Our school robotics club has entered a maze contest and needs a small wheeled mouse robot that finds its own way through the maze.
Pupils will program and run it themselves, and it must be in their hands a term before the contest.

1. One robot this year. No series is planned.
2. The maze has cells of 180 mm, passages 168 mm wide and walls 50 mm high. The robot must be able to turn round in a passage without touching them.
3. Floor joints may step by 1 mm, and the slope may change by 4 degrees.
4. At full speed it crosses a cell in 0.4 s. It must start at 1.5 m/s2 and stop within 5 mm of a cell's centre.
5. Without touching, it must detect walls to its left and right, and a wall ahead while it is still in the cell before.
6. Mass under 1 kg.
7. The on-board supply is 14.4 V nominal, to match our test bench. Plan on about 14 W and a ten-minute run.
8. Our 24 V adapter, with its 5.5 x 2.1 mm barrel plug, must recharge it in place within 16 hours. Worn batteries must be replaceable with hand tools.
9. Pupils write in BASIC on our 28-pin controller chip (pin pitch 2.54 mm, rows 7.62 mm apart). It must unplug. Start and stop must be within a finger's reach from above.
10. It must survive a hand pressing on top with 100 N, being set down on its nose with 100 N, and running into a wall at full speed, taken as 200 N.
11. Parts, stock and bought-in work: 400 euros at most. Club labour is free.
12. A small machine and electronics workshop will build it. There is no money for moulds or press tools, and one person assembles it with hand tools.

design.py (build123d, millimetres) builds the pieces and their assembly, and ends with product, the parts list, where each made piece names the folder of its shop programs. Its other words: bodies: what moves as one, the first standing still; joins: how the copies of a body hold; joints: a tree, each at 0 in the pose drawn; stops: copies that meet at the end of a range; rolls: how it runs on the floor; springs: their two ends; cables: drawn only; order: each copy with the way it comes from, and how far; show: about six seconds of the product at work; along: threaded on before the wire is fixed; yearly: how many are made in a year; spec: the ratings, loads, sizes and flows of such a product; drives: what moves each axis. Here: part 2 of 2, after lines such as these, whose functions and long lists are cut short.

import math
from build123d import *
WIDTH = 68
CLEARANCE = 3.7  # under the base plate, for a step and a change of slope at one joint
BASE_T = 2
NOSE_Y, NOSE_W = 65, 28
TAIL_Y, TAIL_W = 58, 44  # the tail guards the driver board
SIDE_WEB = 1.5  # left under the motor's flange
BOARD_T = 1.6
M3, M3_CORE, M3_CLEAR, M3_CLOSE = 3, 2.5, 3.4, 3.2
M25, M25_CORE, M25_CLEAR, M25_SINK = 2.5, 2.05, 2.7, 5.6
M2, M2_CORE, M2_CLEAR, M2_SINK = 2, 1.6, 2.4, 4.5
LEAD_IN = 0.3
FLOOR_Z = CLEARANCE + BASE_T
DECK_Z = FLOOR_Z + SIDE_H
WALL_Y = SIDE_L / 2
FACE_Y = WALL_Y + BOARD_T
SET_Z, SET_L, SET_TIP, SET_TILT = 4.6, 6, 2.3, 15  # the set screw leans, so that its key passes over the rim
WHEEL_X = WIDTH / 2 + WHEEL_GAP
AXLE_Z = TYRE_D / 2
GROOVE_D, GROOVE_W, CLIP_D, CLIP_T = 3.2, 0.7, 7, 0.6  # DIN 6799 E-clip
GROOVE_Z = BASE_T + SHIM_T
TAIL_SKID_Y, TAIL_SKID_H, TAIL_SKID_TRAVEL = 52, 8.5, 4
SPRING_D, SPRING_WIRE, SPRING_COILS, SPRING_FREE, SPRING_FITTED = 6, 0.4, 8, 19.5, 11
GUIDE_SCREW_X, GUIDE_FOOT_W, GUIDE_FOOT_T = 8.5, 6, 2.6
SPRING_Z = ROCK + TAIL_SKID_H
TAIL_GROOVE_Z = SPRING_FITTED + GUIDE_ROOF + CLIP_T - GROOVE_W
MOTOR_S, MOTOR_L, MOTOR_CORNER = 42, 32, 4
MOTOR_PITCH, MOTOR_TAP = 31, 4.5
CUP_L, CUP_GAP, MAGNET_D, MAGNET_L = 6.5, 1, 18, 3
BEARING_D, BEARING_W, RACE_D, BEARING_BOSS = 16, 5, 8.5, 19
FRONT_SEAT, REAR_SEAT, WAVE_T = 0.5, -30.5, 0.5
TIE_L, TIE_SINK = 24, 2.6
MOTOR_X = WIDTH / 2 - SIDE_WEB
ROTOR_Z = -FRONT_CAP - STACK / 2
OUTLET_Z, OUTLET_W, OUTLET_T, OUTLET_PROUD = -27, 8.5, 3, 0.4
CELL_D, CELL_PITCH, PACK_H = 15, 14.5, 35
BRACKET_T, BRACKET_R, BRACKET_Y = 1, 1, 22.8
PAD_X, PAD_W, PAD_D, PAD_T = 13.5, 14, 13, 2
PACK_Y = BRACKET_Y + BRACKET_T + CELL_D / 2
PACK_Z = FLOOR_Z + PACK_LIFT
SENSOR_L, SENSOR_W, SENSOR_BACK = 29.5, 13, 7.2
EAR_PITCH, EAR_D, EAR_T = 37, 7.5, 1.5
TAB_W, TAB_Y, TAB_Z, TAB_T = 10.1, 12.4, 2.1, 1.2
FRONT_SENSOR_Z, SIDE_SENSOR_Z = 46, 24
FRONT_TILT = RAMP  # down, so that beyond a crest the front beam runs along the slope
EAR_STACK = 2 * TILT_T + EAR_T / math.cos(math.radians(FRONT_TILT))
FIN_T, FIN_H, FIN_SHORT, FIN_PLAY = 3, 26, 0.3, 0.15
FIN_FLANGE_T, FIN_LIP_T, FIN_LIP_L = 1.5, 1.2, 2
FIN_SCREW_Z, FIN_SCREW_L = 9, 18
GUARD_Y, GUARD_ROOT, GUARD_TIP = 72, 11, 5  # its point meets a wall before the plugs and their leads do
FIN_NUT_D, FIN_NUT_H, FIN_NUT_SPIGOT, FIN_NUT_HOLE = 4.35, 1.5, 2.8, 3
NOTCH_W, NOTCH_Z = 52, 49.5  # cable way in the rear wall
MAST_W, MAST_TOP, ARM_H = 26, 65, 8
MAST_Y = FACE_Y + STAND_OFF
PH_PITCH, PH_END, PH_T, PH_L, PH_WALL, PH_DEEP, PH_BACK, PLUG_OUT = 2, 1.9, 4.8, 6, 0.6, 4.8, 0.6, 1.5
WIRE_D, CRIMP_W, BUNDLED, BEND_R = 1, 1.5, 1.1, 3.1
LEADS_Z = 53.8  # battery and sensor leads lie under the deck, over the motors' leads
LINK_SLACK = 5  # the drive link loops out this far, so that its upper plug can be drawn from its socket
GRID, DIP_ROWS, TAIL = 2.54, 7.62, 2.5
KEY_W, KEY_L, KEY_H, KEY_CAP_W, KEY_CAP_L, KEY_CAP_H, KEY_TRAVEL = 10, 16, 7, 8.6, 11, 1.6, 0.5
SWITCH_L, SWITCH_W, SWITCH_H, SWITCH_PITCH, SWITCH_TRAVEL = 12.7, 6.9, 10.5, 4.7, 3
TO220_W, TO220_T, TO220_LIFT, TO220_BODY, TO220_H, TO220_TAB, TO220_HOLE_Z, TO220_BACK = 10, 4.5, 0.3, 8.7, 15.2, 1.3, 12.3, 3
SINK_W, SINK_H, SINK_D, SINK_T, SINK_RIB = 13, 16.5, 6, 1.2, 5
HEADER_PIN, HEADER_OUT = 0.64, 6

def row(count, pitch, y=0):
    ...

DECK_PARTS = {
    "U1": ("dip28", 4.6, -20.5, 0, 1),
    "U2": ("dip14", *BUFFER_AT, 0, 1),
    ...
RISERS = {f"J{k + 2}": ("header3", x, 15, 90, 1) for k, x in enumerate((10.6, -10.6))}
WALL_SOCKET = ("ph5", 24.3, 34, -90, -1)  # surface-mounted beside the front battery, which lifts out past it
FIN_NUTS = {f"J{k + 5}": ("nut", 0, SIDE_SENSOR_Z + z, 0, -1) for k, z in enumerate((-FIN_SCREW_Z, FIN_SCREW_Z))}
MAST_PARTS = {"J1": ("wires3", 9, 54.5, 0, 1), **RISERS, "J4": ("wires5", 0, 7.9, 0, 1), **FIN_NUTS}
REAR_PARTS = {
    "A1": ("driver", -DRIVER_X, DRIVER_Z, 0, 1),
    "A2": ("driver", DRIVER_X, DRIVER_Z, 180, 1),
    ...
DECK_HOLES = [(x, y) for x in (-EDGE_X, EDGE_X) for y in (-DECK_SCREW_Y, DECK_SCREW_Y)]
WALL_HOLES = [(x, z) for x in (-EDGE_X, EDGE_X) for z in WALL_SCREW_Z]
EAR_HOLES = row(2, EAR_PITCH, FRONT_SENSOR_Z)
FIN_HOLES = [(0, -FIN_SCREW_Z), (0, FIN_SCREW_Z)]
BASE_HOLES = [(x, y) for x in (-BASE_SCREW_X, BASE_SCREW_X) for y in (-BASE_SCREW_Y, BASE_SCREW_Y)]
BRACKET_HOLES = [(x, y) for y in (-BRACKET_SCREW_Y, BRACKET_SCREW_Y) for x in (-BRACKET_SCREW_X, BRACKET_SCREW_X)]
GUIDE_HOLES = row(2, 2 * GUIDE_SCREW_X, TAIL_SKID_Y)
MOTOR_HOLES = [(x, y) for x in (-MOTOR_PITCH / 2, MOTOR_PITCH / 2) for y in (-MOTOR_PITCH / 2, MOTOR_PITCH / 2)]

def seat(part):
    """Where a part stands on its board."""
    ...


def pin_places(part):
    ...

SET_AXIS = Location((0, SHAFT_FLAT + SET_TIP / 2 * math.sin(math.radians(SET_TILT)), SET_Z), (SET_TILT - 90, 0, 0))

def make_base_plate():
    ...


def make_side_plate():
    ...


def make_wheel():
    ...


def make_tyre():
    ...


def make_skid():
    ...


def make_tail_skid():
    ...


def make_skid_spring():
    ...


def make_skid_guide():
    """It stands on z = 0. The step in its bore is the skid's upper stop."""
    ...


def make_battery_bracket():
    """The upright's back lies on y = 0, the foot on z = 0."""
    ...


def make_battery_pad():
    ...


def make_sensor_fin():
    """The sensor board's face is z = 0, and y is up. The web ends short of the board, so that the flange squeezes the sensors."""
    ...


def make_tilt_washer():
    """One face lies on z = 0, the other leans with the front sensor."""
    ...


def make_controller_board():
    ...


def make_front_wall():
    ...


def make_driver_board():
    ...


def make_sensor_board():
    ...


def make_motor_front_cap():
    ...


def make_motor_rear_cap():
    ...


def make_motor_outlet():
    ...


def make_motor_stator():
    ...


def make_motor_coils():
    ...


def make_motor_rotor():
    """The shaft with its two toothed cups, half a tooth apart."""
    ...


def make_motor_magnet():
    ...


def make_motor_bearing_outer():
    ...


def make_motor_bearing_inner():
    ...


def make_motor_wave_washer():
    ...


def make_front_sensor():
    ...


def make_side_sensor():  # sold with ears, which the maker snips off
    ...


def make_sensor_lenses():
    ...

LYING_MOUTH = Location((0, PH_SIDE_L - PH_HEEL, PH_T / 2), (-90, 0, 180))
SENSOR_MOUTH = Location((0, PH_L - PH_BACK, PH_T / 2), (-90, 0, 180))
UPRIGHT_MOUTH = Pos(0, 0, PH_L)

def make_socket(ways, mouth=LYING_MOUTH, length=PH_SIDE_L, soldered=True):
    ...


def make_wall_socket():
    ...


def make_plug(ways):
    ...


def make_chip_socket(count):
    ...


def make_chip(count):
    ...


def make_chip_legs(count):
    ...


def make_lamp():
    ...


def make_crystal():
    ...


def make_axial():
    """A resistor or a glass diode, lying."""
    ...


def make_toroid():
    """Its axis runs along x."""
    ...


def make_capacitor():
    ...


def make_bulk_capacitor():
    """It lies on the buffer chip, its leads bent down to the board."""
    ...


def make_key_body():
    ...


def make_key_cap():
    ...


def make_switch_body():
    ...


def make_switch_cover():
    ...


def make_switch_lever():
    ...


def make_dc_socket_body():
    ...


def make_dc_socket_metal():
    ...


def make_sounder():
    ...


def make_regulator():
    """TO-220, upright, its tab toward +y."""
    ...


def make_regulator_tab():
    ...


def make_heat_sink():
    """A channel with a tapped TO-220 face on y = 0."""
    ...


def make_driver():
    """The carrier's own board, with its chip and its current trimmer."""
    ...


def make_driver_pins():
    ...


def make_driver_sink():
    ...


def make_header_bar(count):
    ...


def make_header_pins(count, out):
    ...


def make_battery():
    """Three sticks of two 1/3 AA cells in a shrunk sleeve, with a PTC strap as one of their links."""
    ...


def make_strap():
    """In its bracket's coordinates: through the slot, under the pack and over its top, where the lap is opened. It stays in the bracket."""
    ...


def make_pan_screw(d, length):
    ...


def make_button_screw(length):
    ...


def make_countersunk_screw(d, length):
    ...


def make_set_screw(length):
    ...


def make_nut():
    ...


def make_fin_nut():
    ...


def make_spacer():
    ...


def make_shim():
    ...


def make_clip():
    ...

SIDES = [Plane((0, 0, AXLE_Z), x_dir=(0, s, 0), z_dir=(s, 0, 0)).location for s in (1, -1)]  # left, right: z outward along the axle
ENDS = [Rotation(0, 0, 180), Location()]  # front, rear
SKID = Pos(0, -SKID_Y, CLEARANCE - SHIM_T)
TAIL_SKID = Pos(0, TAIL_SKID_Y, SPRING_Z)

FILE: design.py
BRACKETS = [end * Pos(0, BRACKET_Y, FLOOR_Z) for end in ENDS]
MOTORS = [side * Pos(0, 0, MOTOR_X) for side in SIDES]
WHEELS = [side * Pos(0, 0, WHEEL_X) for side in SIDES]
BEARINGS = [motor * Pos(0, 0, z) for motor in MOTORS for z in (FRONT_SEAT - BEARING_W, REAR_SEAT + WAVE_T)]
DECK = Pos(0, 0, DECK_Z)
FRONT = Location((0, -WALL_Y, 0), (90, 0, 0))
REAR = Rotation(0, 0, 180) * FRONT
MAST = Location((0, -MAST_Y, 0), (90, 0, 0))
FRONT_SENSOR = MAST * Pos(0, FRONT_SENSOR_Z, BOARD_T + EAR_STACK / 2) * Rotation(FRONT_TILT, 0, 0) * Pos(0, 0, -EAR_T / 2)
FIN = MAST * Pos(0, SIDE_SENSOR_Z, BOARD_T)
SIDE_SENSORS = [Plane((s * FIN_T / 2, -MAST_Y - BOARD_T - SENSOR_W / 2, SIDE_SENSOR_Z), x_dir=(0, 0, s), z_dir=(s, 0, 0)).location for s in (1, -1)]
SENSOR_SOCKET = Pos(0, SENSOR_W / 2 + PH_BACK, TAB_Z + TAB_T)
SENSOR_PLUGS = [sensor * SENSOR_SOCKET * SENSOR_MOUTH for sensor in (FRONT_SENSOR, *SIDE_SENSORS)]
ON_DECK = {ref: DECK * seat(part) for ref, part in DECK_PARTS.items()}
ON_FRONT = {ref: FRONT * seat(part) for ref, part in {"J1": WALL_SOCKET, **RISERS}.items()}
ON_REAR = {ref: REAR * seat(part) for ref, part in REAR_PARTS.items()}
BATTERY_PLUGS = [ON_DECK[ref] * LYING_MOUTH for ref in ("J1", "J2")]
SENSOR_LINK_PLUGS = [ON_DECK["J3"] * LYING_MOUTH, ON_FRONT["J1"] * UPRIGHT_MOUTH]
DRIVE_LINK_PLUGS = [ON_DECK["J4"] * LYING_MOUTH, ON_REAR["J1"] * LYING_MOUTH]
MOTOR_PLUGS = [ON_REAR[ref] * LYING_MOUTH for ref in ("J2", "J3")]
FLIP = Rotation(180, 0, 0)

if __name__ == "__main__":
    side_plate, wheel, tyre, clip = make_side_plate(), make_wheel(), make_tyre(), make_clip()
    bracket, pad, battery, strap = make_battery_bracket(), make_battery_pad(), make_battery(), make_strap()
    front_cap, rear_cap, stator, coils, outlet = make_motor_front_cap(), make_motor_rear_cap(), make_motor_stator(), make_motor_coils(), make_motor_outlet()
    rotor, magnet, outer, inner, wave = make_motor_rotor(), make_motor_magnet(), make_motor_bearing_outer(), make_motor_bearing_inner(), make_motor_wave_washer()
    side_sensor, lenses, sensor_socket = make_side_sensor(), make_sensor_lenses(), make_socket(3, SENSOR_MOUTH, PH_L, soldered=False)
    sockets, plugs = {n: make_socket(n) for n in (2, 5, 6, 8)}, {n: make_plug(n) for n in (2, 3, 5, 6, 8)}
    lamp, axial, capacitor, key_body, key_cap = make_lamp(), make_axial(), make_capacitor(), make_key_body(), make_key_cap()
    driver, driver_pins, driver_sink = make_driver(), make_driver_pins(), make_driver_sink()
    riser_bar, riser_pins, spacer, nut = make_header_bar(3), make_header_pins(3, TAIL), make_spacer(), make_nut()
    board_screw, sensor_screw, bracket_screw, tie_screw = make_pan_screw(M3, 6), make_pan_screw(M3, 12), make_pan_screw(M2, 3), make_pan_screw(M3, TIE_L)
    motor_screw, base_screw, set_screw = make_button_screw(5), make_countersunk_screw(M25, 8), make_set_screw(SET_L)
    guide_screw, fin_screw, fin_nut, tilt_washer = make_pan_screw(M2, 4), make_countersunk_screw(M2, FIN_SCREW_L), make_fin_nut(), make_tilt_washer()
    assembly = Compound(children=[
        Pos(0, 0, CLEARANCE) * make_base_plate(),  # Base plate-1
        *[side * Pos(0, 0, WIDTH / 2) * side_plate for side in SIDES],  # Side plate
        *[Pos(x, y, CLEARANCE) * FLIP * base_screw for x, y in BASE_HOLES],  # Base screw
        SKID * make_skid(),  # Skid-1
        SKID * make_shim(),  # Skid shim-1
        *[place * Pos(0, 0, z + GROOVE_W - CLIP_T) * clip for place, z in ((SKID, GROOVE_Z), (TAIL_SKID, TAIL_GROOVE_Z))],  # Skid clip
        TAIL_SKID * make_tail_skid(),  # Tail skid-1
        TAIL_SKID * make_skid_spring(),  # Skid spring-1
        Pos(0, TAIL_SKID_Y, FLOOR_Z) * make_skid_guide(),  # Skid guide-1
        *[Pos(x, y, FLOOR_Z + GUIDE_FOOT_T) * guide_screw for x, y in GUIDE_HOLES],  # Guide screw
        *[motor * front_cap for motor in MOTORS],  # Motor front cap
        *[motor * stator for motor in MOTORS],  # Motor stator
        *[motor * coils for motor in MOTORS],  # Motor coils
        *[motor * rear_cap for motor in MOTORS],  # Motor rear cap
        *[motor * outlet for motor in MOTORS],  # Motor outlet
        *[motor * rotor for motor in MOTORS],  # Motor rotor
        *[motor * Pos(0, 0, ROTOR_Z - MAGNET_L / 2) * magnet for motor in MOTORS],  # Motor magnet
        *[place * outer for place in BEARINGS],  # Motor bearing outer
        *[place * inner for place in BEARINGS],  # Motor bearing inner
        *[motor * Pos(0, 0, REAR_SEAT) * wave for motor in MOTORS],  # Motor wave washer
        *[motor * Pos(x, y, TIE_SINK - MOTOR_L) * FLIP * tie_screw for motor in MOTORS for x, y in MOTOR_HOLES],  # Motor tie
        *[motor * Pos(x, y, SIDE_WEB) * motor_screw for motor in MOTORS for x, y in MOTOR_HOLES],  # Motor screw
        *[place * wheel for place in WHEELS],  # Wheel
        *[place * tyre for place in WHEELS],  # Tyre
        *[place * SET_AXIS * Pos(0, 0, SET_L) * set_screw for place in WHEELS],  # Set screw
        *[place * bracket for place in BRACKETS],  # Battery bracket
        *[Pos(x, y, FLOOR_Z + BRACKET_T) * bracket_screw for x, y in BRACKET_HOLES],  # Bracket screw
        *[end * Pos(x, PACK_Y, PACK_Z - PAD_T) * pad for end in ENDS for x in (-PAD_X, PAD_X)],  # Battery pad
        *[end * Pos(0, PACK_Y, PACK_Z) * battery for end in ENDS],  # Battery
        *[place * strap for place in BRACKETS],  # Battery strap
        FRONT * make_front_wall(),  # Front wall-1
        *[FRONT * Pos(x, z, BOARD_T) * board_screw for x, z in WALL_HOLES[:3]],  # Board screw
        FRONT * Pos(*WALL_HOLES[3], BOARD_T) * set_screw,  # Wall stud-1
        ON_FRONT["J1"] * make_wall_socket(),  # Wall socket-1
        *[ON_FRONT[ref] * riser_bar for ref in RISERS],  # Riser bar
        *[ON_FRONT[ref] * riser_pins for ref in RISERS],  # Riser pins
        *[FRONT * Pos(x, z, BOARD_T) * spacer for x, z in EAR_HOLES],  # Sensor spacer
        MAST * make_sensor_board(),  # Sensor board-1
        FIN * make_sensor_fin(),  # Sensor fin-1
        *[FIN * Pos(x, y, SENSOR_W + FIN_FLANGE_T) * fin_screw for x, y in FIN_HOLES],  # Fin screw
        *[MAST * seat(part) * fin_nut for part in FIN_NUTS.values()],  # Fin nut
        FRONT_SENSOR * make_front_sensor(),  # Front sensor-1
        FRONT_SENSOR * lenses,  # Front sensor lenses-1
        FRONT_SENSOR * SENSOR_SOCKET * sensor_socket,  # Front sensor socket-1
        *[place * side_sensor for place in SIDE_SENSORS],  # Side sensor
        *[place * lenses for place in SIDE_SENSORS],  # Side sensor lenses
        *[place * SENSOR_SOCKET * sensor_socket for place in SIDE_SENSORS],  # Side sensor socket
        *[place * plugs[3] for place in SENSOR_PLUGS],  # Sensor plug
        *[MAST * Pos(x, z, BOARD_T) * tilt_washer for x, z in EAR_HOLES],  # Tilt washer
        *[MAST * Pos(x, z, BOARD_T + EAR_STACK) * FLIP * tilt_washer for x, z in EAR_HOLES],  # Tilt washer
        *[MAST * Pos(x, z, BOARD_T + EAR_STACK) * sensor_screw for x, z in EAR_HOLES],  # Sensor screw
        *[FRONT * Pos(x, z) * FLIP * nut for x, z in EAR_HOLES],  # Sensor nut
        REAR * make_driver_board(),  # Driver board-1
        *[REAR * Pos(x, z, BOARD_T) * board_screw for x, z in WALL_HOLES],  # Board screw
        *[ON_REAR[ref] * driver for ref in ("A1", "A2")],  # Motor driver
        *[ON_REAR[ref] * driver_pins for ref in ("A1", "A2")],  # Driver pins
        *[ON_REAR[ref] * driver_sink for ref in ("A1", "A2")],  # Driver sink
        *[ON_REAR[ref] * sockets[6] for ref in ("J2", "J3")],  # Motor socket
        *[place * plugs[6] for place in MOTOR_PLUGS],  # Motor plug
        DECK * make_controller_board(),  # Controller board-1
        *[DECK * Pos(x, y, BOARD_T) * board_screw for x, y in DECK_HOLES],  # Board screw
        ON_DECK["U1"] * make_chip_socket(28),  # Controller socket-1
        ON_DECK["U1"] * make_chip(28),  # Controller chip-1
        ON_DECK["U1"] * make_chip_legs(28),  # Controller legs-1
        ON_DECK["U2"] * make_chip_socket(14),  # Buffer socket-1
        ON_DECK["U2"] * make_chip(14),  # Buffer chip-1
        ON_DECK["U2"] * make_chip_legs(14),  # Buffer legs-1
        ON_DECK["U3"] * make_chip_socket(8),  # Memory socket-1
        ON_DECK["U3"] * make_chip(8),  # Memory chip-1
        ON_DECK["U3"] * make_chip_legs(8),  # Memory legs-1
        ON_DECK["U4"] * make_regulator(),  # Regulator-1
        ON_DECK["U4"] * make_regulator_tab(),  # Regulator tab-1
        ON_DECK["U4"] * Pos(0, TO220_BACK) * make_heat_sink(),  # Heat sink-1
        ON_DECK["U4"] * Location((0, TO220_BACK - TO220_TAB, TO220_HOLE_Z), (90, 0, 0)) * board_screw,  # Sink screw-1
        ON_DECK["Y1"] * make_crystal(),  # Crystal-1
        *[ON_DECK[ref] * lamp for ref in ("D1", "D2", "D3")],  # Lamp
        ON_DECK["D4"] * axial,  # Diode-1
        *[ON_DECK[ref] * axial for ref in ("R1", "R2", "R3", "R4", "R9")],  # Resistor
        ON_DECK["L1"] * make_toroid(),  # Toroid-1
        ON_DECK["C1"] * make_bulk_capacitor(),  # Bulk capacitor-1
        *[place * capacitor for place in (ON_DECK["C2"], ON_REAR["C1"], ON_REAR["C2"])],  # Capacitor
        ON_DECK["SW1"] * make_switch_body(),  # Main switch-1
        ON_DECK["SW1"] * make_switch_cover(),  # Switch cover-1
        ON_DECK["SW1"] * make_switch_lever(),  # Switch lever-1
        *[ON_DECK[ref] * key_body for ref in ("SW2", "SW3")],  # Key switch
        ON_DECK["SW2"] * key_cap,  # Stop key-1
        ON_DECK["SW3"] * key_cap,  # Start key-1
        ON_DECK["BZ1"] * make_sounder(),  # Sounder-1
        ON_DECK["J5"] * make_dc_socket_body(),  # Charge socket-1
        ON_DECK["J5"] * make_dc_socket_metal(),  # Charge contacts-1
        ON_DECK["J6"] * make_header_bar(4),  # Download bar-1
        ON_DECK["J6"] * make_header_pins(4, HEADER_OUT),  # Download pins-1
        *[ON_DECK[ref] * sockets[2] for ref in ("J1", "J2")],  # Battery socket
        *[place * plugs[2] for place in BATTERY_PLUGS],  # Battery plug
        ON_DECK["J3"] * sockets[5],  # Sensor link socket-1
        *[place * plugs[5] for place in SENSOR_LINK_PLUGS],  # Sensor link plug
        *[place * sockets[8] for place in (ON_DECK["J4"], ON_REAR["J1"])],  # Drive link socket
        *[place * plugs[8] for place in DRIVE_LINK_PLUGS],  # Drive link plug
    ])


# ---------------------------------------------------------------- the product

def copies(piece, *numbers):
    return [f"{piece}-{n}" for n in numbers]


def ones(*pieces):
    return [f"{piece}-1" for piece in pieces]


def bought(name, finish, material, grams, **more):
    return {"bought": name, "finish": finish, "material": material, "grams": grams, **more}


def made(folder, material, finish, **more):
    return {"folder": folder, "material": material, "finish": finish, **more}


def thread(d, pitch, start, way, depth):
    return {"male": False, "d": d, "pitch": pitch, "from": list(start), "to": list(Vector(start) + Vector(way) * depth)}


def wheel_body(n):
    return [f"{piece}-{n}" for piece in ("Wheel", "Tyre", "Set screw", "Motor rotor", "Motor magnet")] + copies("Motor bearing inner", 2 * n - 1, 2 * n)


def motor_unit(n):
    return ([f"Motor {piece}-{n}" for piece in ("front cap", "stator", "coils", "rear cap", "outlet", "rotor", "magnet", "wave washer")]
            + copies("Motor bearing outer", 2 * n - 1, 2 * n) + copies("Motor bearing inner", 2 * n - 1, 2 * n) + copies("Motor tie", *range(4 * n - 3, 4 * n + 1)))


def put(names, way=None, travel=20, **more):
    return {"put": names, **({"from": list(way), "travel": travel} if way else {}), **more}


def outward(place):
    return [round(v, 3) for v in Plane(place).z_dir]


def wire(colour, stations):
    """stations: (point, direction) along its way."""
    return {"d": WIRE_D, "finish": f"{colour} plastic", "through": [["frame", [round(v, 2) for v in at], [round(v, 3) for v in Vector(way).normalized()]] for at, way in stations]}


def ribbon(colours, stations):
    """Wires side by side. stations: (middle, direction, across, pitch)."""
    return [wire(colour, [(Vector(at) + Vector(across).normalized() * k * pitch, way) for at, way, across, pitch in stations])
            for colour, (k, _) in zip(colours, row(len(colours), 1))]


def contacts(plug):
    """The middle of a plug's row of crimps."""
    return (plug * Pos(0, 0, PLUG_OUT - PH_WALL)).position


def motor_leads(s, motor, plug):
    """Up from the outlet, along the side plate clear of the rear battery, out through the rear wall's notch and round to the plug."""
    outlet = (motor * Pos(0, MOTOR_S / 2 + OUTLET_PROUD, OUTLET_Z)).position
    side, high = s * (NOTCH_W / 2 - 1.2), NOTCH_Z + 3.5
    return ribbon(["red", "white", "orange", "black", "yellow", "brown"], [
        (outlet, UP, BEHIND, BUNDLED),
        ((outlet.X + BEND_R * s, 0, outlet.Z + BEND_R), (s, 0, 0), BEHIND, BUNDLED),
        ((17 * s, 0, outlet.Z + BEND_R), (s, 0, 0), BEHIND, BUNDLED),
        ((side, 14, high), BEHIND, DOWN, BUNDLED),
        ((side, FACE_Y, high), BEHIND, DOWN, BUNDLED),
        ((side, 52, 44), (0.1 * s, 0, -1), (-s, -0.6, 0), BUNDLED),
        ((35 * s, 52, 35.5), (s, 0, -0.1), (-0.1 * s, 0, -1), BUNDLED),
        ((45 * s, 48.5, 27.5), (0, -0.2, -1), (-s, 0, 0), BUNDLED),
        (contacts(plug), (-s, 0, 0), UP, PH_PITCH)])


def round_the_deck(plug):
    """The last stations of a lead that lies in the rear wall's open notch, and turns up round the deck's edge into its plug."""
    end = contacts(plug)
    radius = (end.Z - LEADS_Z) / 2
    return [((end.X, end.Y, LEADS_Z), BEHIND, LEFT, PH_PITCH), (end + Vector(0, radius, -radius), UP, LEFT, PH_PITCH), (end, AHEAD, LEFT, PH_PITCH)]


def battery_leads(s, plug):
    """Red goes to pin 1. Unplugged, they lift out with their pack."""
    over_motors = [((contacts(plug).X, -MOTOR_S / 2, LEADS_Z), BEHIND, LEFT, BUNDLED)] if s < 0 else []
    return ribbon(["red", "black"], [((-CELL_PITCH, s * PACK_Y, PACK_Z + PACK_H), UP, LEFT, BUNDLED), *over_motors, *round_the_deck(plug)])


def sensor_link():
    """Up beside the front battery, and back over the motors."""
    deck, wall = map(contacts, SENSOR_LINK_PLUGS)
    return ribbon(["red", "black", "yellow", "green", "blue"], [
        (wall, BEHIND, UP, PH_PITCH), ((wall.X + 1, -27, 45), UP, AHEAD, BUNDLED), ((deck.X + 5, -16, LEADS_Z), (-0.3, 1, 0), LEFT, BUNDLED),
        ((deck.X, 0, LEADS_Z), BEHIND, LEFT, BUNDLED), *round_the_deck(SENSOR_LINK_PLUGS[0])])


def drive_link():
    """It lies outside, in a loop over the tail from the deck's edge down to the driver board."""
    deck, wall = map(contacts, DRIVE_LINK_PLUGS)
    loop = deck + Vector(0, LINK_SLACK, 0)
    return ribbon(["red", "black", "black", "white", "yellow", "green", "blue", "grey"], [
        (deck, BEHIND, LEFT, PH_PITCH), (loop, BEHIND, LEFT, PH_PITCH), (loop + Vector(0, BEND_R, -BEND_R), DOWN, LEFT, PH_PITCH), (wall, DOWN, LEFT, PH_PITCH)])


def sensor_leads():
    face = -MAST_Y - BOARD_T
    front, left, right = map(contacts, SENSOR_PLUGS)
    leads = []
    for (k, _), (x, z) in zip(row(3, 1), pin_places(MAST_PARTS["J1"])[::-1]):  # three arcs from the front plug to the board
        start, down = front + Vector(k * PH_PITCH, 0, 0), Vector(x + 2, face - 3.9, z + 4.7)
        leads.append(wire("black", [(start, UP), (((start.X + down.X) / 2, (start.Y + down.Y) / 2, MAST_TOP - 0.5 - 1.8 * k), (down.X - start.X, down.Y - start.Y, 0)),
                                    (down, DOWN), ((x, face, z), BEHIND)]))
    up, pads = Vector(0, 0, PH_PITCH), pin_places(MAST_PARTS["J4"])
    for colour, start, (x, z) in zip(("black", "black", "black", "black", "orange"), (right - up, right, left + up, left, left - up), pads):  # down between the side plugs and under the sensors
        s = math.copysign(1, start.X)
        leads.append(wire(colour, [(start, AHEAD), (start + Vector(-2 * s, -BEND_R, -3.3), (-0.6 * s, 0, -1)), ((0.5 * x, face - SENSOR_W - 6, 12), (0, 1, -1.2)),
                                   ((x, face - SENSOR_W + 2, z), BEHIND), ((x, face, z), BEHIND)]))
    leads.append(wire("white", [(right + up, AHEAD), (right + Vector(2.5, -BEND_R, 5), (1, 0, 0.8)), (left + Vector(-1.5, -BEND_R, 6.5), (1, 0, -0.1)),  # 5 V from plug to plug
                                (left + Vector(3.2, -BEND_R, 1.6), (-0.2, 0, -1)), (left - up, BEHIND)]))
    return leads


STEPPER = "NEMA stepper motor 17, 42 x 32, 1.8 deg, six leads, 1 A, 0.147 N m, short D shaft 5"
SENSOR = "Sharp GP2D120 infrared range sensor, 40 to 300 mm, 5 V 33 mA"
TRIMMED = SENSOR + ", ears trimmed"
DRIVER = "A4988 stepper driver module with heat sink, step and direction, 35 V 1 A"
SWITCH = "slide switch SPDT, 12.7 x 6.9, 3 A"
JACK = "DC barrel socket 5.5 x 2.1, for boards, 24 V 2.5 A"
KEY = "key switch 10 x 16, momentary, 50 mA"
CHIPS = {"Controller": (28, "PICBASIC controller (PIC16F73), DIP-28"), "Buffer": (14, "74HC14 buffer, DIP-14"), "Memory": (8, "24LC64 memory, DIP-8")}
SOCKETS = {"Battery": 2, "Sensor link": 5, "Motor": 6, "Drive link": 8}
BLACK, WHITE, GREEN = "#17191a plastic", "#efe9dc plastic", "#12694f plastic"
UP, DOWN, AHEAD, BEHIND, LEFT = (0, 0, 1), (0, 0, -1), (0, -1, 0), (0, 1, 0), (1, 0, 0)
ON_TOP = (ones("Controller socket", "Buffer socket", "Memory socket", "Crystal", "Diode", "Toroid", "Capacitor", "Sounder", "Sensor link socket", "Drive link socket")
          + copies("Lamp", 1, 2, 3) + copies("Resistor", 1, 2, 3, 4, 5) + copies("Battery socket", 1, 2))
ON_DRIVER = copies("Motor socket", 1, 2) + copies("Capacitor", 2, 3) + ["Drive link socket-2"]
MAZE_CELL = 180

product = {
    "name": "Two-wheel stepper micromouse",
    "yearly": 1,
    "pieces": {
        "Base plate": made("base_plate", "aluminium 5052-H32", "aluminium", threads=[thread(M2, 0.4, (x, y, 0), UP, BASE_T) for x, y in BRACKET_HOLES + GUIDE_HOLES]),
        "Side plate": made("side_plate", "aluminium 6061-T6", "aluminium"),
        "Wheel": made("wheel", "aluminium 6061-T6", "aluminium"),
        "Tyre": made("tyre", "rubber NR", "#c58467 rubber"),
        "Skid": made("skid", "acetal (POM)", BLACK),
        "Tail skid": made("tail_skid", "acetal (POM)", BLACK),
        "Skid guide": made("skid_guide", "PA12", BLACK),
        "Skid spring": made("skid_spring", "spring steel", "steel"),
        "Battery bracket": made("battery_bracket", "aluminium 5052-H32", "aluminium"),
        "Battery pad": made("battery_pad", "foam", "dark grey foam"),
        "Sensor fin": made("sensor_fin", "PA12", BLACK),
        "Tilt washer": made("tilt_washer", "PA12", BLACK),
        "Controller board": made("controller_board", "FR4", GREEN),
        "Front wall": made("front_wall", "FR4", GREEN),
        "Driver board": made("driver_board", "FR4", GREEN),
        "Sensor board": made("sensor_board", "FR4", GREEN),
        "Motor front cap": bought(STEPPER, "aluminium", "die-cast aluminium", 22, threads=[thread(M3, 0.5, (x, y, 0), DOWN, MOTOR_TAP) for x, y in MOTOR_HOLES]),
        "Motor stator": bought(STEPPER, "black paint", "laminated steel", 79),
        "Motor coils": bought(STEPPER, "copper", "copper", 25),
        "Motor rear cap": bought(STEPPER, "aluminium", "die-cast aluminium", 22),
        "Motor outlet": bought(STEPPER, WHITE, "PA6", 0.1),
        "Motor rotor": bought(STEPPER, "ground steel", "steel", 33),
        "Motor magnet": bought(STEPPER, "dark grey paint", "NdFeB N42", 4),
        "Motor bearing outer": bought(STEPPER, "ground steel", "bearing steel", 3.5),
        "Motor bearing inner": bought(STEPPER, "ground steel", "bearing steel", 1.2),
        "Motor wave washer": bought(STEPPER, "blackened steel", "spring steel", 0.2),
        "Motor tie": bought(STEPPER, "zinc steel", "steel", 1.4),
        "Battery": bought("NiMH battery pack 7.2 V 0.3 Ah, six 1/3 AA cells, with 1.75 A PTC protector and leads", "#2f9a48 plastic", "NiMH cells in PVC sleeve", 50),
        "Battery strap": bought("hook-and-loop strap 10 wide", "black fabric", "fabric", 0.6),
        "Front sensor": bought(SENSOR, BLACK, "ABS", 3),
        "Front sensor lenses": bought(SENSOR, "#05060a plastic", "acrylic", 0.2),
        "Front sensor socket": bought(SENSOR, WHITE, "PA6", 0.3),
        "Side sensor": bought(TRIMMED, BLACK, "ABS", 2.9),
        "Side sensor lenses": bought(TRIMMED, "#05060a plastic", "acrylic", 0.2),
        "Side sensor socket": bought(TRIMMED, WHITE, "PA6", 0.3),
        "Sensor plug": bought("JST PH plug, 3-way", WHITE, "PA6", 0.2),
        "Wall socket": bought("JST PH board socket, 5-way, top entry, surface mount, 2 A", WHITE, "PA6 with tinned brass pins", 0.4),
        **{f"{name} socket": bought(f"JST PH board socket, {n}-way, side entry, 2 A", WHITE, "PA6 with tinned brass pins", n / 10) for name, n in SOCKETS.items()},
        **{f"{name} plug": bought(f"JST PH plug, {n}-way", WHITE, "PA6", n / 10) for name, n in SOCKETS.items()},
        **{f"{name} socket": bought(f"chip socket DIP-{n}", BLACK, "PBT with tinned bronze contacts", n / 20) for name, (n, _) in CHIPS.items()},
        **{f"{name} chip": bought(sold, "#2a2c30 plastic", "epoxy", n / 16) for name, (n, sold) in CHIPS.items()},
        **{f"{name} legs": bought(sold, "tin", "tinned copper", n / 100) for name, (n, sold) in CHIPS.items()},
        "Riser bar": bought("pin header 1x3, 2.54 mm pitch, board to board", BLACK, "PBT", 0.05),
        "Riser pins": bought("pin header 1x3, 2.54 mm pitch, board to board", "tin", "brass", 0.1),
        "Download bar": bought("four-pin download header, 2.54 grid", BLACK, "PBT", 0.1),
        "Download pins": bought("four-pin download header, 2.54 grid", "tin", "brass", 0.15),
        "Motor driver": bought(DRIVER, GREEN, "FR4", 1.2),
        "Driver pins": bought(DRIVER, BLACK, "PBT with tinned brass pins", 0.8),
        "Driver sink": bought(DRIVER, "aluminium", "aluminium", 0.7),
        "Regulator": bought("L7805 regulator chip, TO-220, 5 V 1 A", "#2a2c30 plastic", "epoxy with tinned copper leads", 0.6),
        "Regulator tab": bought("L7805 regulator chip, TO-220, 5 V 1 A", "tin", "tinned copper", 1.4),
        "Heat sink": bought("TO-220 heat sink 13 x 6 x 16.5, tapped M3", "aluminium", "aluminium", 2.2, threads=[thread(M3, 0.5, (0, 0, TO220_HOLE_Z), BEHIND, SINK_D)]),
        "Crystal": bought("crystal 20 MHz, HC-49/S", "nickel", "nickel-plated steel", 0.5),
        "Lamp": bought("green LED, 5 mm, 20 mA", "#8fc4ac plastic", "epoxy with tinned copper leads", 0.3),
        "Diode": bought("diode 1N4148", "#b8452f plastic", "glass with tinned copper leads", 0.1),
        "Resistor": bought("metal film resistor 1k, 0.25 W", "#3fb592 plastic", "ceramic with tinned copper leads", 0.1),
        "Toroid": bought("toroid choke 100 uH, 1 A", "#7a2c1e paint", "copper on iron powder", 5),
        "Bulk capacitor": bought("electrolytic capacitor 1000 uF 35 V, 13 x 21", "#14201f plastic", "aluminium with tinned copper leads", 4),
        "Capacitor": bought("electrolytic capacitor 100 uF 25 V, 6.3 x 11", "#1d2c38 plastic", "aluminium with tinned copper leads", 0.5),
        "Main switch": bought(SWITCH, "#1b2a24 plastic", "PA6 with tinned brass pins", 1.3),
        "Switch cover": bought(SWITCH, "zinc steel", "steel", 0.4),
        "Switch lever": bought(SWITCH, BLACK, "acetal (POM)", 0.2),
        "Key switch": bought(KEY, BLACK, "PA6 with tinned brass pins", 1.2),
        "Stop key": bought(KEY, "#e3202c plastic", "ABS", 0.3),
        "Start key": bought(KEY, "#1a9fc0 plastic", "ABS", 0.3),
        "Sounder": bought("sounder 12 mm, 5 V 30 mA", BLACK, "PBT with tinned brass pins", 0.8),
        "Charge socket": bought(JACK, BLACK, "pbt", 1.23),
        "Charge contacts": bought(JACK, "nickel", "brass, nickel-plated", 0.42),
        "Sensor spacer": bought("round spacer M3 x 2.5, bore 3.2, outside 6, nylon", BLACK, "PA6", 0.06),
        "Fin nut": bought("solder nut M2 for circuit boards, 4.35 x 1.5", "tin", "tinned brass", 0.2, threads=[thread(M2, 0.4, (0, 0, FIN_NUT_H), DOWN, FIN_NUT_H + BOARD_T - 0.2)]),
        "Skid shim": bought("shim ring 4 x 8 x 0.5, steel, DIN 988", "steel", "steel", 0.15),
        "Skid clip": {"bought": "DIN6799 3.2"},
        # Set screws, stud, motor screws and sensor nuts go in with low-strength thread locker, which is no piece
        "Board screw": {"bought": "ISO7045 M3x6"},
        "Sensor screw": {"bought": "ISO7045 M3x12"},
        "Bracket screw": {"bought": "ISO7045 M2x3"},
        "Guide screw": {"bought": "ISO7045 M2x4"},
        "Fin screw": {"bought": "ISO10642 M2x18"},
        "Motor screw": {"bought": "ISO7380 M3x5", "finish": "zinc steel"},
        "Sink screw": {"bought": "ISO7045 M3x6"},
        "Base screw": {"bought": "ISO10642 M2.5x8"},
        "Set screw": {"bought": "ISO4026 M3x6"},
        "Wall stud": {"bought": "ISO4026 M3x6", "finish": "zinc steel"},  # it only locates the front wall's fourth corner
        "Sensor nut": {"bought": "ISO4032 M3"},
    },
    "bodies": {"frame": ["Base plate-1"], "left wheel": wheel_body(1), "right wheel": wheel_body(2), "tail skid": ["Tail skid-1", "Skid clip-2"],
               "switch lever": ["Switch lever-1"], "stop key": ["Stop key-1"], "start key": ["Start key-1"]},
    "joins": [
        *[[f"Tyre-{n}", f"Wheel-{n}", "glue"] for n in (1, 2)],
        *[[f"Battery pad-{n}", f"Battery bracket-{(n + 1) // 2}", "glue"] for n in (1, 2, 3, 4)],
        *[[f"Battery strap-{n}", f"{piece}-{n}", "tie"] for n in (1, 2) for piece in ("Battery", "Battery bracket")],
        *[[f"Fin nut-{n}", "Sensor board-1", "solder"] for n in (1, 2)],
        *[[f"Riser pins-{n}", board_name, "solder"] for n in (1, 2) for board_name in ones("Front wall", "Sensor board")],
        ["Wall socket-1", "Front wall-1", "solder"], ["Download pins-1", "Download bar-1", "press"],
        *[[name, "Driver board-1", "solder"] for name in ON_DRIVER + copies("Driver pins", 1, 2)],
        *[[name, "Controller board-1", "solder"] for name in ON_TOP + ones("Regulator", "Bulk capacitor", "Main switch", "Download pins", "Charge contacts") + copies("Key switch", 1, 2)],
        # Chips and plugs are held by their sockets' spring contacts and pull out by hand
        *[[f"{name} legs-1", f"{name} socket-1", "press"] for name in CHIPS],
        *[[f"{name} plug-{n}", f"{name} socket-{n}", "press"] for name in ("Battery", "Motor", "Drive link") for n in (1, 2)],
        ["Sensor link plug-1", "Sensor link socket-1", "press"], ["Sensor link plug-2", "Wall socket-1", "press"],
        ["Sensor plug-1", "Front sensor socket-1", "press"], *[[f"Sensor plug-{n + 1}", f"Side sensor socket-{n}", "press"] for n in (1, 2)],
    ],
    "joints": [
        *[{"name": name, "type": "hinge", "on": "frame", "moves": name, "at": [s * WHEEL_X, 0, AXLE_Z], "axis": [1, 0, 0]} for name, s in (("left wheel", 1), ("right wheel", -1))],
        {"name": "tail skid", "type": "slide", "on": "frame", "moves": "tail skid", "at": list(TAIL_SKID.position), "axis": list(UP), "range": [0, TAIL_SKID_TRAVEL]},
        {"name": "main switch", "type": "slide", "on": "frame", "moves": "switch lever", "at": list((ON_DECK["SW1"] * Pos(0, 0, SWITCH_H)).position), "axis": [-1, 0, 0], "range": [0, SWITCH_TRAVEL]},
        *[{"name": name, "type": "slide", "on": "frame", "moves": name, "at": list((ON_DECK[ref] * Pos(0, 0, KEY_H)).position), "axis": list(DOWN), "range": [0, KEY_TRAVEL]}
          for name, ref in (("stop key", "SW2"), ("start key", "SW3"))],
    ],
    "stops": [{"joint": "tail skid", "at": 0, "between": ["Skid clip-2", "Skid guide-1"]},
              {"joint": "tail skid", "at": TAIL_SKID_TRAVEL, "between": ["Tail skid-1", "Skid guide-1"]}],
    "springs": [{"copy": "Skid spring-1", "from": ["frame", [0, TAIL_SKID_Y, SPRING_Z + SPRING_FITTED]], "to": ["tail skid", [0, TAIL_SKID_Y, SPRING_Z]]}],
    # 0.147 N m takes 0.5 A in both whole windings of 6.3 ohm. The drivers' limit of 0.68 A gives 0.48 A in each; half of that torque is counted on at speed.
    "drives": [{"joint": name, "by": [f"Motor stator-{n}", f"Motor rotor-{n}"], "rated": 0.07, "peak": 0.14, "speed": 1140} for n, name in ((1, "left wheel"), (2, "right wheel"))],
    "rolls": {"along": list(AHEAD), "wheels": [["left wheel", "Tyre-1"], ["right wheel", "Tyre-2"]]},
    # Rails
    #   14.4 V, 1 A: two 7.2 V packs in series (controller J1, J2), each with its own 1.75 A PTC; 2 A resettable fuse, main switch
    #   24 V, 0.03 A: from an adapter at the charge socket, through 220 ohm and a diode to the switch's other throw; a charge takes 14 hours
    #   5 V, 0.14 A: series diode, toroid and L7805 on the controller board, for controller, memory, buffer, lamps and sensors
    #   5 V, 0.02 A: L78L05 on the driver board, for the step generator and the drivers' logic
    # Left and right motor, 0.68 A peak a phase: driver modules A1 and A2, six leads each to driver board J2 and J3, the centre taps on spare pins
    # Step generator U2 on the driver board: a 16-bit timer for each wheel makes and ramps its half steps, 1267 a second at full speed
    # Eight-way link, controller J4 to driver board J1: supply through a series diode, the drivers' enable, and four serial lines for speeds and step counts
    # Front, left and right sensor: inputs AN0 to AN2, by their leads to the sensor board, the risers, and the five-way link to controller J3
    # Stop key: pulls the drivers' run line down through a diode, and is read on RB0. Start key: RB1. No brakes, encoders or fans.
    "cables": [*motor_leads(1, MOTORS[0], MOTOR_PLUGS[0]), *motor_leads(-1, MOTORS[1], MOTOR_PLUGS[1]),
               *battery_leads(-1, BATTERY_PLUGS[0]), *battery_leads(1, BATTERY_PLUGS[1]), *sensor_link(), *drive_link(), *sensor_leads()],
    "order": [
        put(["Base plate-1"]),
        put(["Skid shim-1"], DOWN), put(["Skid-1"], DOWN), put(["Skid clip-1"], AHEAD),
        {"group": "tail", "steps": [put(["Skid guide-1"]), put(["Skid spring-1"], DOWN), put(["Tail skid-1"], DOWN, 25), put(["Skid clip-2"], AHEAD)]},
        put(["@tail"], UP), put(copies("Guide screw", 1, 2), UP),
        put(copies("Battery bracket", 1, 2), UP), put(copies("Bracket screw", 1, 2, 3, 4), UP, 40), put(copies("Battery pad", 1, 2, 3, 4), UP, 40),
        *[step for n, s in ((1, 1), (2, -1)) for step in (
            {"group": f"drive {n}", "steps": [put([f"Side plate-{n}"]), put(motor_unit(n), (-s, 0, 0)), put(copies("Motor screw", *range(4 * n - 3, 4 * n + 1)), (s, 0, 0))]},
            put([f"@drive {n}"], UP, 60))],
        put(copies("Base screw", 1, 2, 3, 4), DOWN), put(["Wall stud-1"], AHEAD),
        {"group": "front", "steps": [
            put(["Front wall-1"]), put(["Wall socket-1"], BEHIND), put(["Sensor link plug-2"], BEHIND),
            *[put([f"Riser bar-{n}", f"Riser pins-{n}"], AHEAD) for n in (1, 2)], put(copies("Sensor spacer", 1, 2), AHEAD),
            {"group": "mast", "steps": [put(["Sensor board-1"]), put(copies("Fin nut", 1, 2), BEHIND)]}, put(["@mast"], AHEAD),
            {"group": "side sensors", "steps": [put(["Sensor fin-1"]), *[put([f"Side sensor{part}-{n}" for part in ("", " lenses", " socket")], BEHIND) for n in (1, 2)]]},
            put(["@side sensors"], AHEAD), put(copies("Fin screw", 1, 2), AHEAD),
            put(copies("Tilt washer", 1, 2), AHEAD),
            put(ones("Front sensor", "Front sensor lenses", "Front sensor socket"), AHEAD, 30),
            put(copies("Tilt washer", 3, 4), AHEAD),
            put(copies("Sensor screw", 1, 2), AHEAD), put(copies("Sensor nut", 1, 2), BEHIND),
            put(["Sensor plug-1"], outward(SENSOR_PLUGS[0])), put(copies("Sensor plug", 2, 3), AHEAD)]},
        put(["@front"], path=[[0, -2, 0], [0, 0, 60]]), put(copies("Board screw", 1, 2, 3), AHEAD, 30),
        {"group": "rear", "steps": [put(["Driver board-1"]), put(ON_DRIVER, BEHIND),
                                    *[put([f"{piece}-{n}" for piece in ("Motor driver", "Driver pins", "Driver sink")], BEHIND) for n in (1, 2)]]},
        put(["@rear"], path=[[0, LEAD_IN, 0], [0, 0, 60]]), put(copies("Board screw", 4, 5, 6, 7), BEHIND),
        *[put([f"Motor plug-{n + 1}"], outward(place)) for n, place in enumerate(MOTOR_PLUGS)],
        *[step for n, s in ((1, 1), (2, -1)) for step in (
            {"group": f"wheel {n}", "steps": [put([f"Wheel-{n}"]), put([f"Tyre-{n}"], (-s, 0, 0))]},
            put([f"@wheel {n}"], (s, 0, 0)), put([f"Set screw-{n}"], outward(WHEELS[n - 1] * SET_AXIS), 30))],

        # The packs go in last, and are changed from above with only the deck off. Their straps lie open in the brackets from the start.
        put(copies("Battery", 1, 2), UP, 60), put(copies("Battery strap", 1, 2), in_place="tied"),
        {"group": "deck", "steps": [
            put(["Controller board-1"]), put(ON_TOP, UP), put(ones("Charge socket", "Charge contacts"), UP),
            {"group": "regulator", "steps": [put(["Heat sink-1"]), put(ones("Regulator", "Regulator tab"), AHEAD), put(["Sink screw-1"], AHEAD)]}, put(["@regulator"], UP, 25),
            put(ones("Main switch", "Switch cover", "Switch lever"), UP), put(ones("Download bar", "Download pins"), UP),
            put(["Key switch-1", "Stop key-1"], UP), put(["Key switch-2", "Start key-1"], UP),
            *[put(ones(f"{name} chip", f"{name} legs"), UP) for name in CHIPS], put(["Bulk capacitor-1"], UP, 25)]},
        put(["@deck"], UP, 30), put(copies("Board screw", 8, 9, 10, 11), UP, 30),
        put(["Drive link plug-2"], UP, 10), put(ones("Drive link plug", "Sensor link plug"), BEHIND), put(copies("Battery plug", 1, 2), BEHIND),
    ],
    "show": [
        {"move": {"start key": KEY_TRAVEL}, "seconds": 0.3}, {"move": {"start key": 0}, "light": True, "seconds": 0.3},
        {"move": {"roll": MAZE_CELL}, "seconds": 1.8}, {"move": {"roll": MAZE_CELL}, "seconds": 0.4},
        {"move": {"roll": 0}, "seconds": 1.8},
        {"move": {"stop key": KEY_TRAVEL}, "seconds": 0.3}, {"move": {"stop key": 0}, "seconds": 0.3},
        {"move": {"main switch": SWITCH_TRAVEL}, "light": False, "seconds": 0.6},
    ],
    "spec": {"size": [None, GUARD_Y + TAIL_Y, 81], "grams": 800, "volts": 14.4, "watts": 14, "run_hours": 0.17,
             "loads": [{"on": "Controller board-1", "newtons": 100, "way": list(DOWN), "at": [0, 0, DECK_Z + BOARD_T]},  # a hand's press
                       {"on": "Base plate-1", "newtons": 100, "way": list(UP), "at": [0, -NOSE_Y, CLEARANCE]},  # it is set down hard on its nose
                       {"on": "Sensor fin-1", "newtons": 200, "way": list(BEHIND), "at": [0, -GUARD_Y, SIDE_SENSOR_Z]}]},  # it runs into a wall at full speed
}
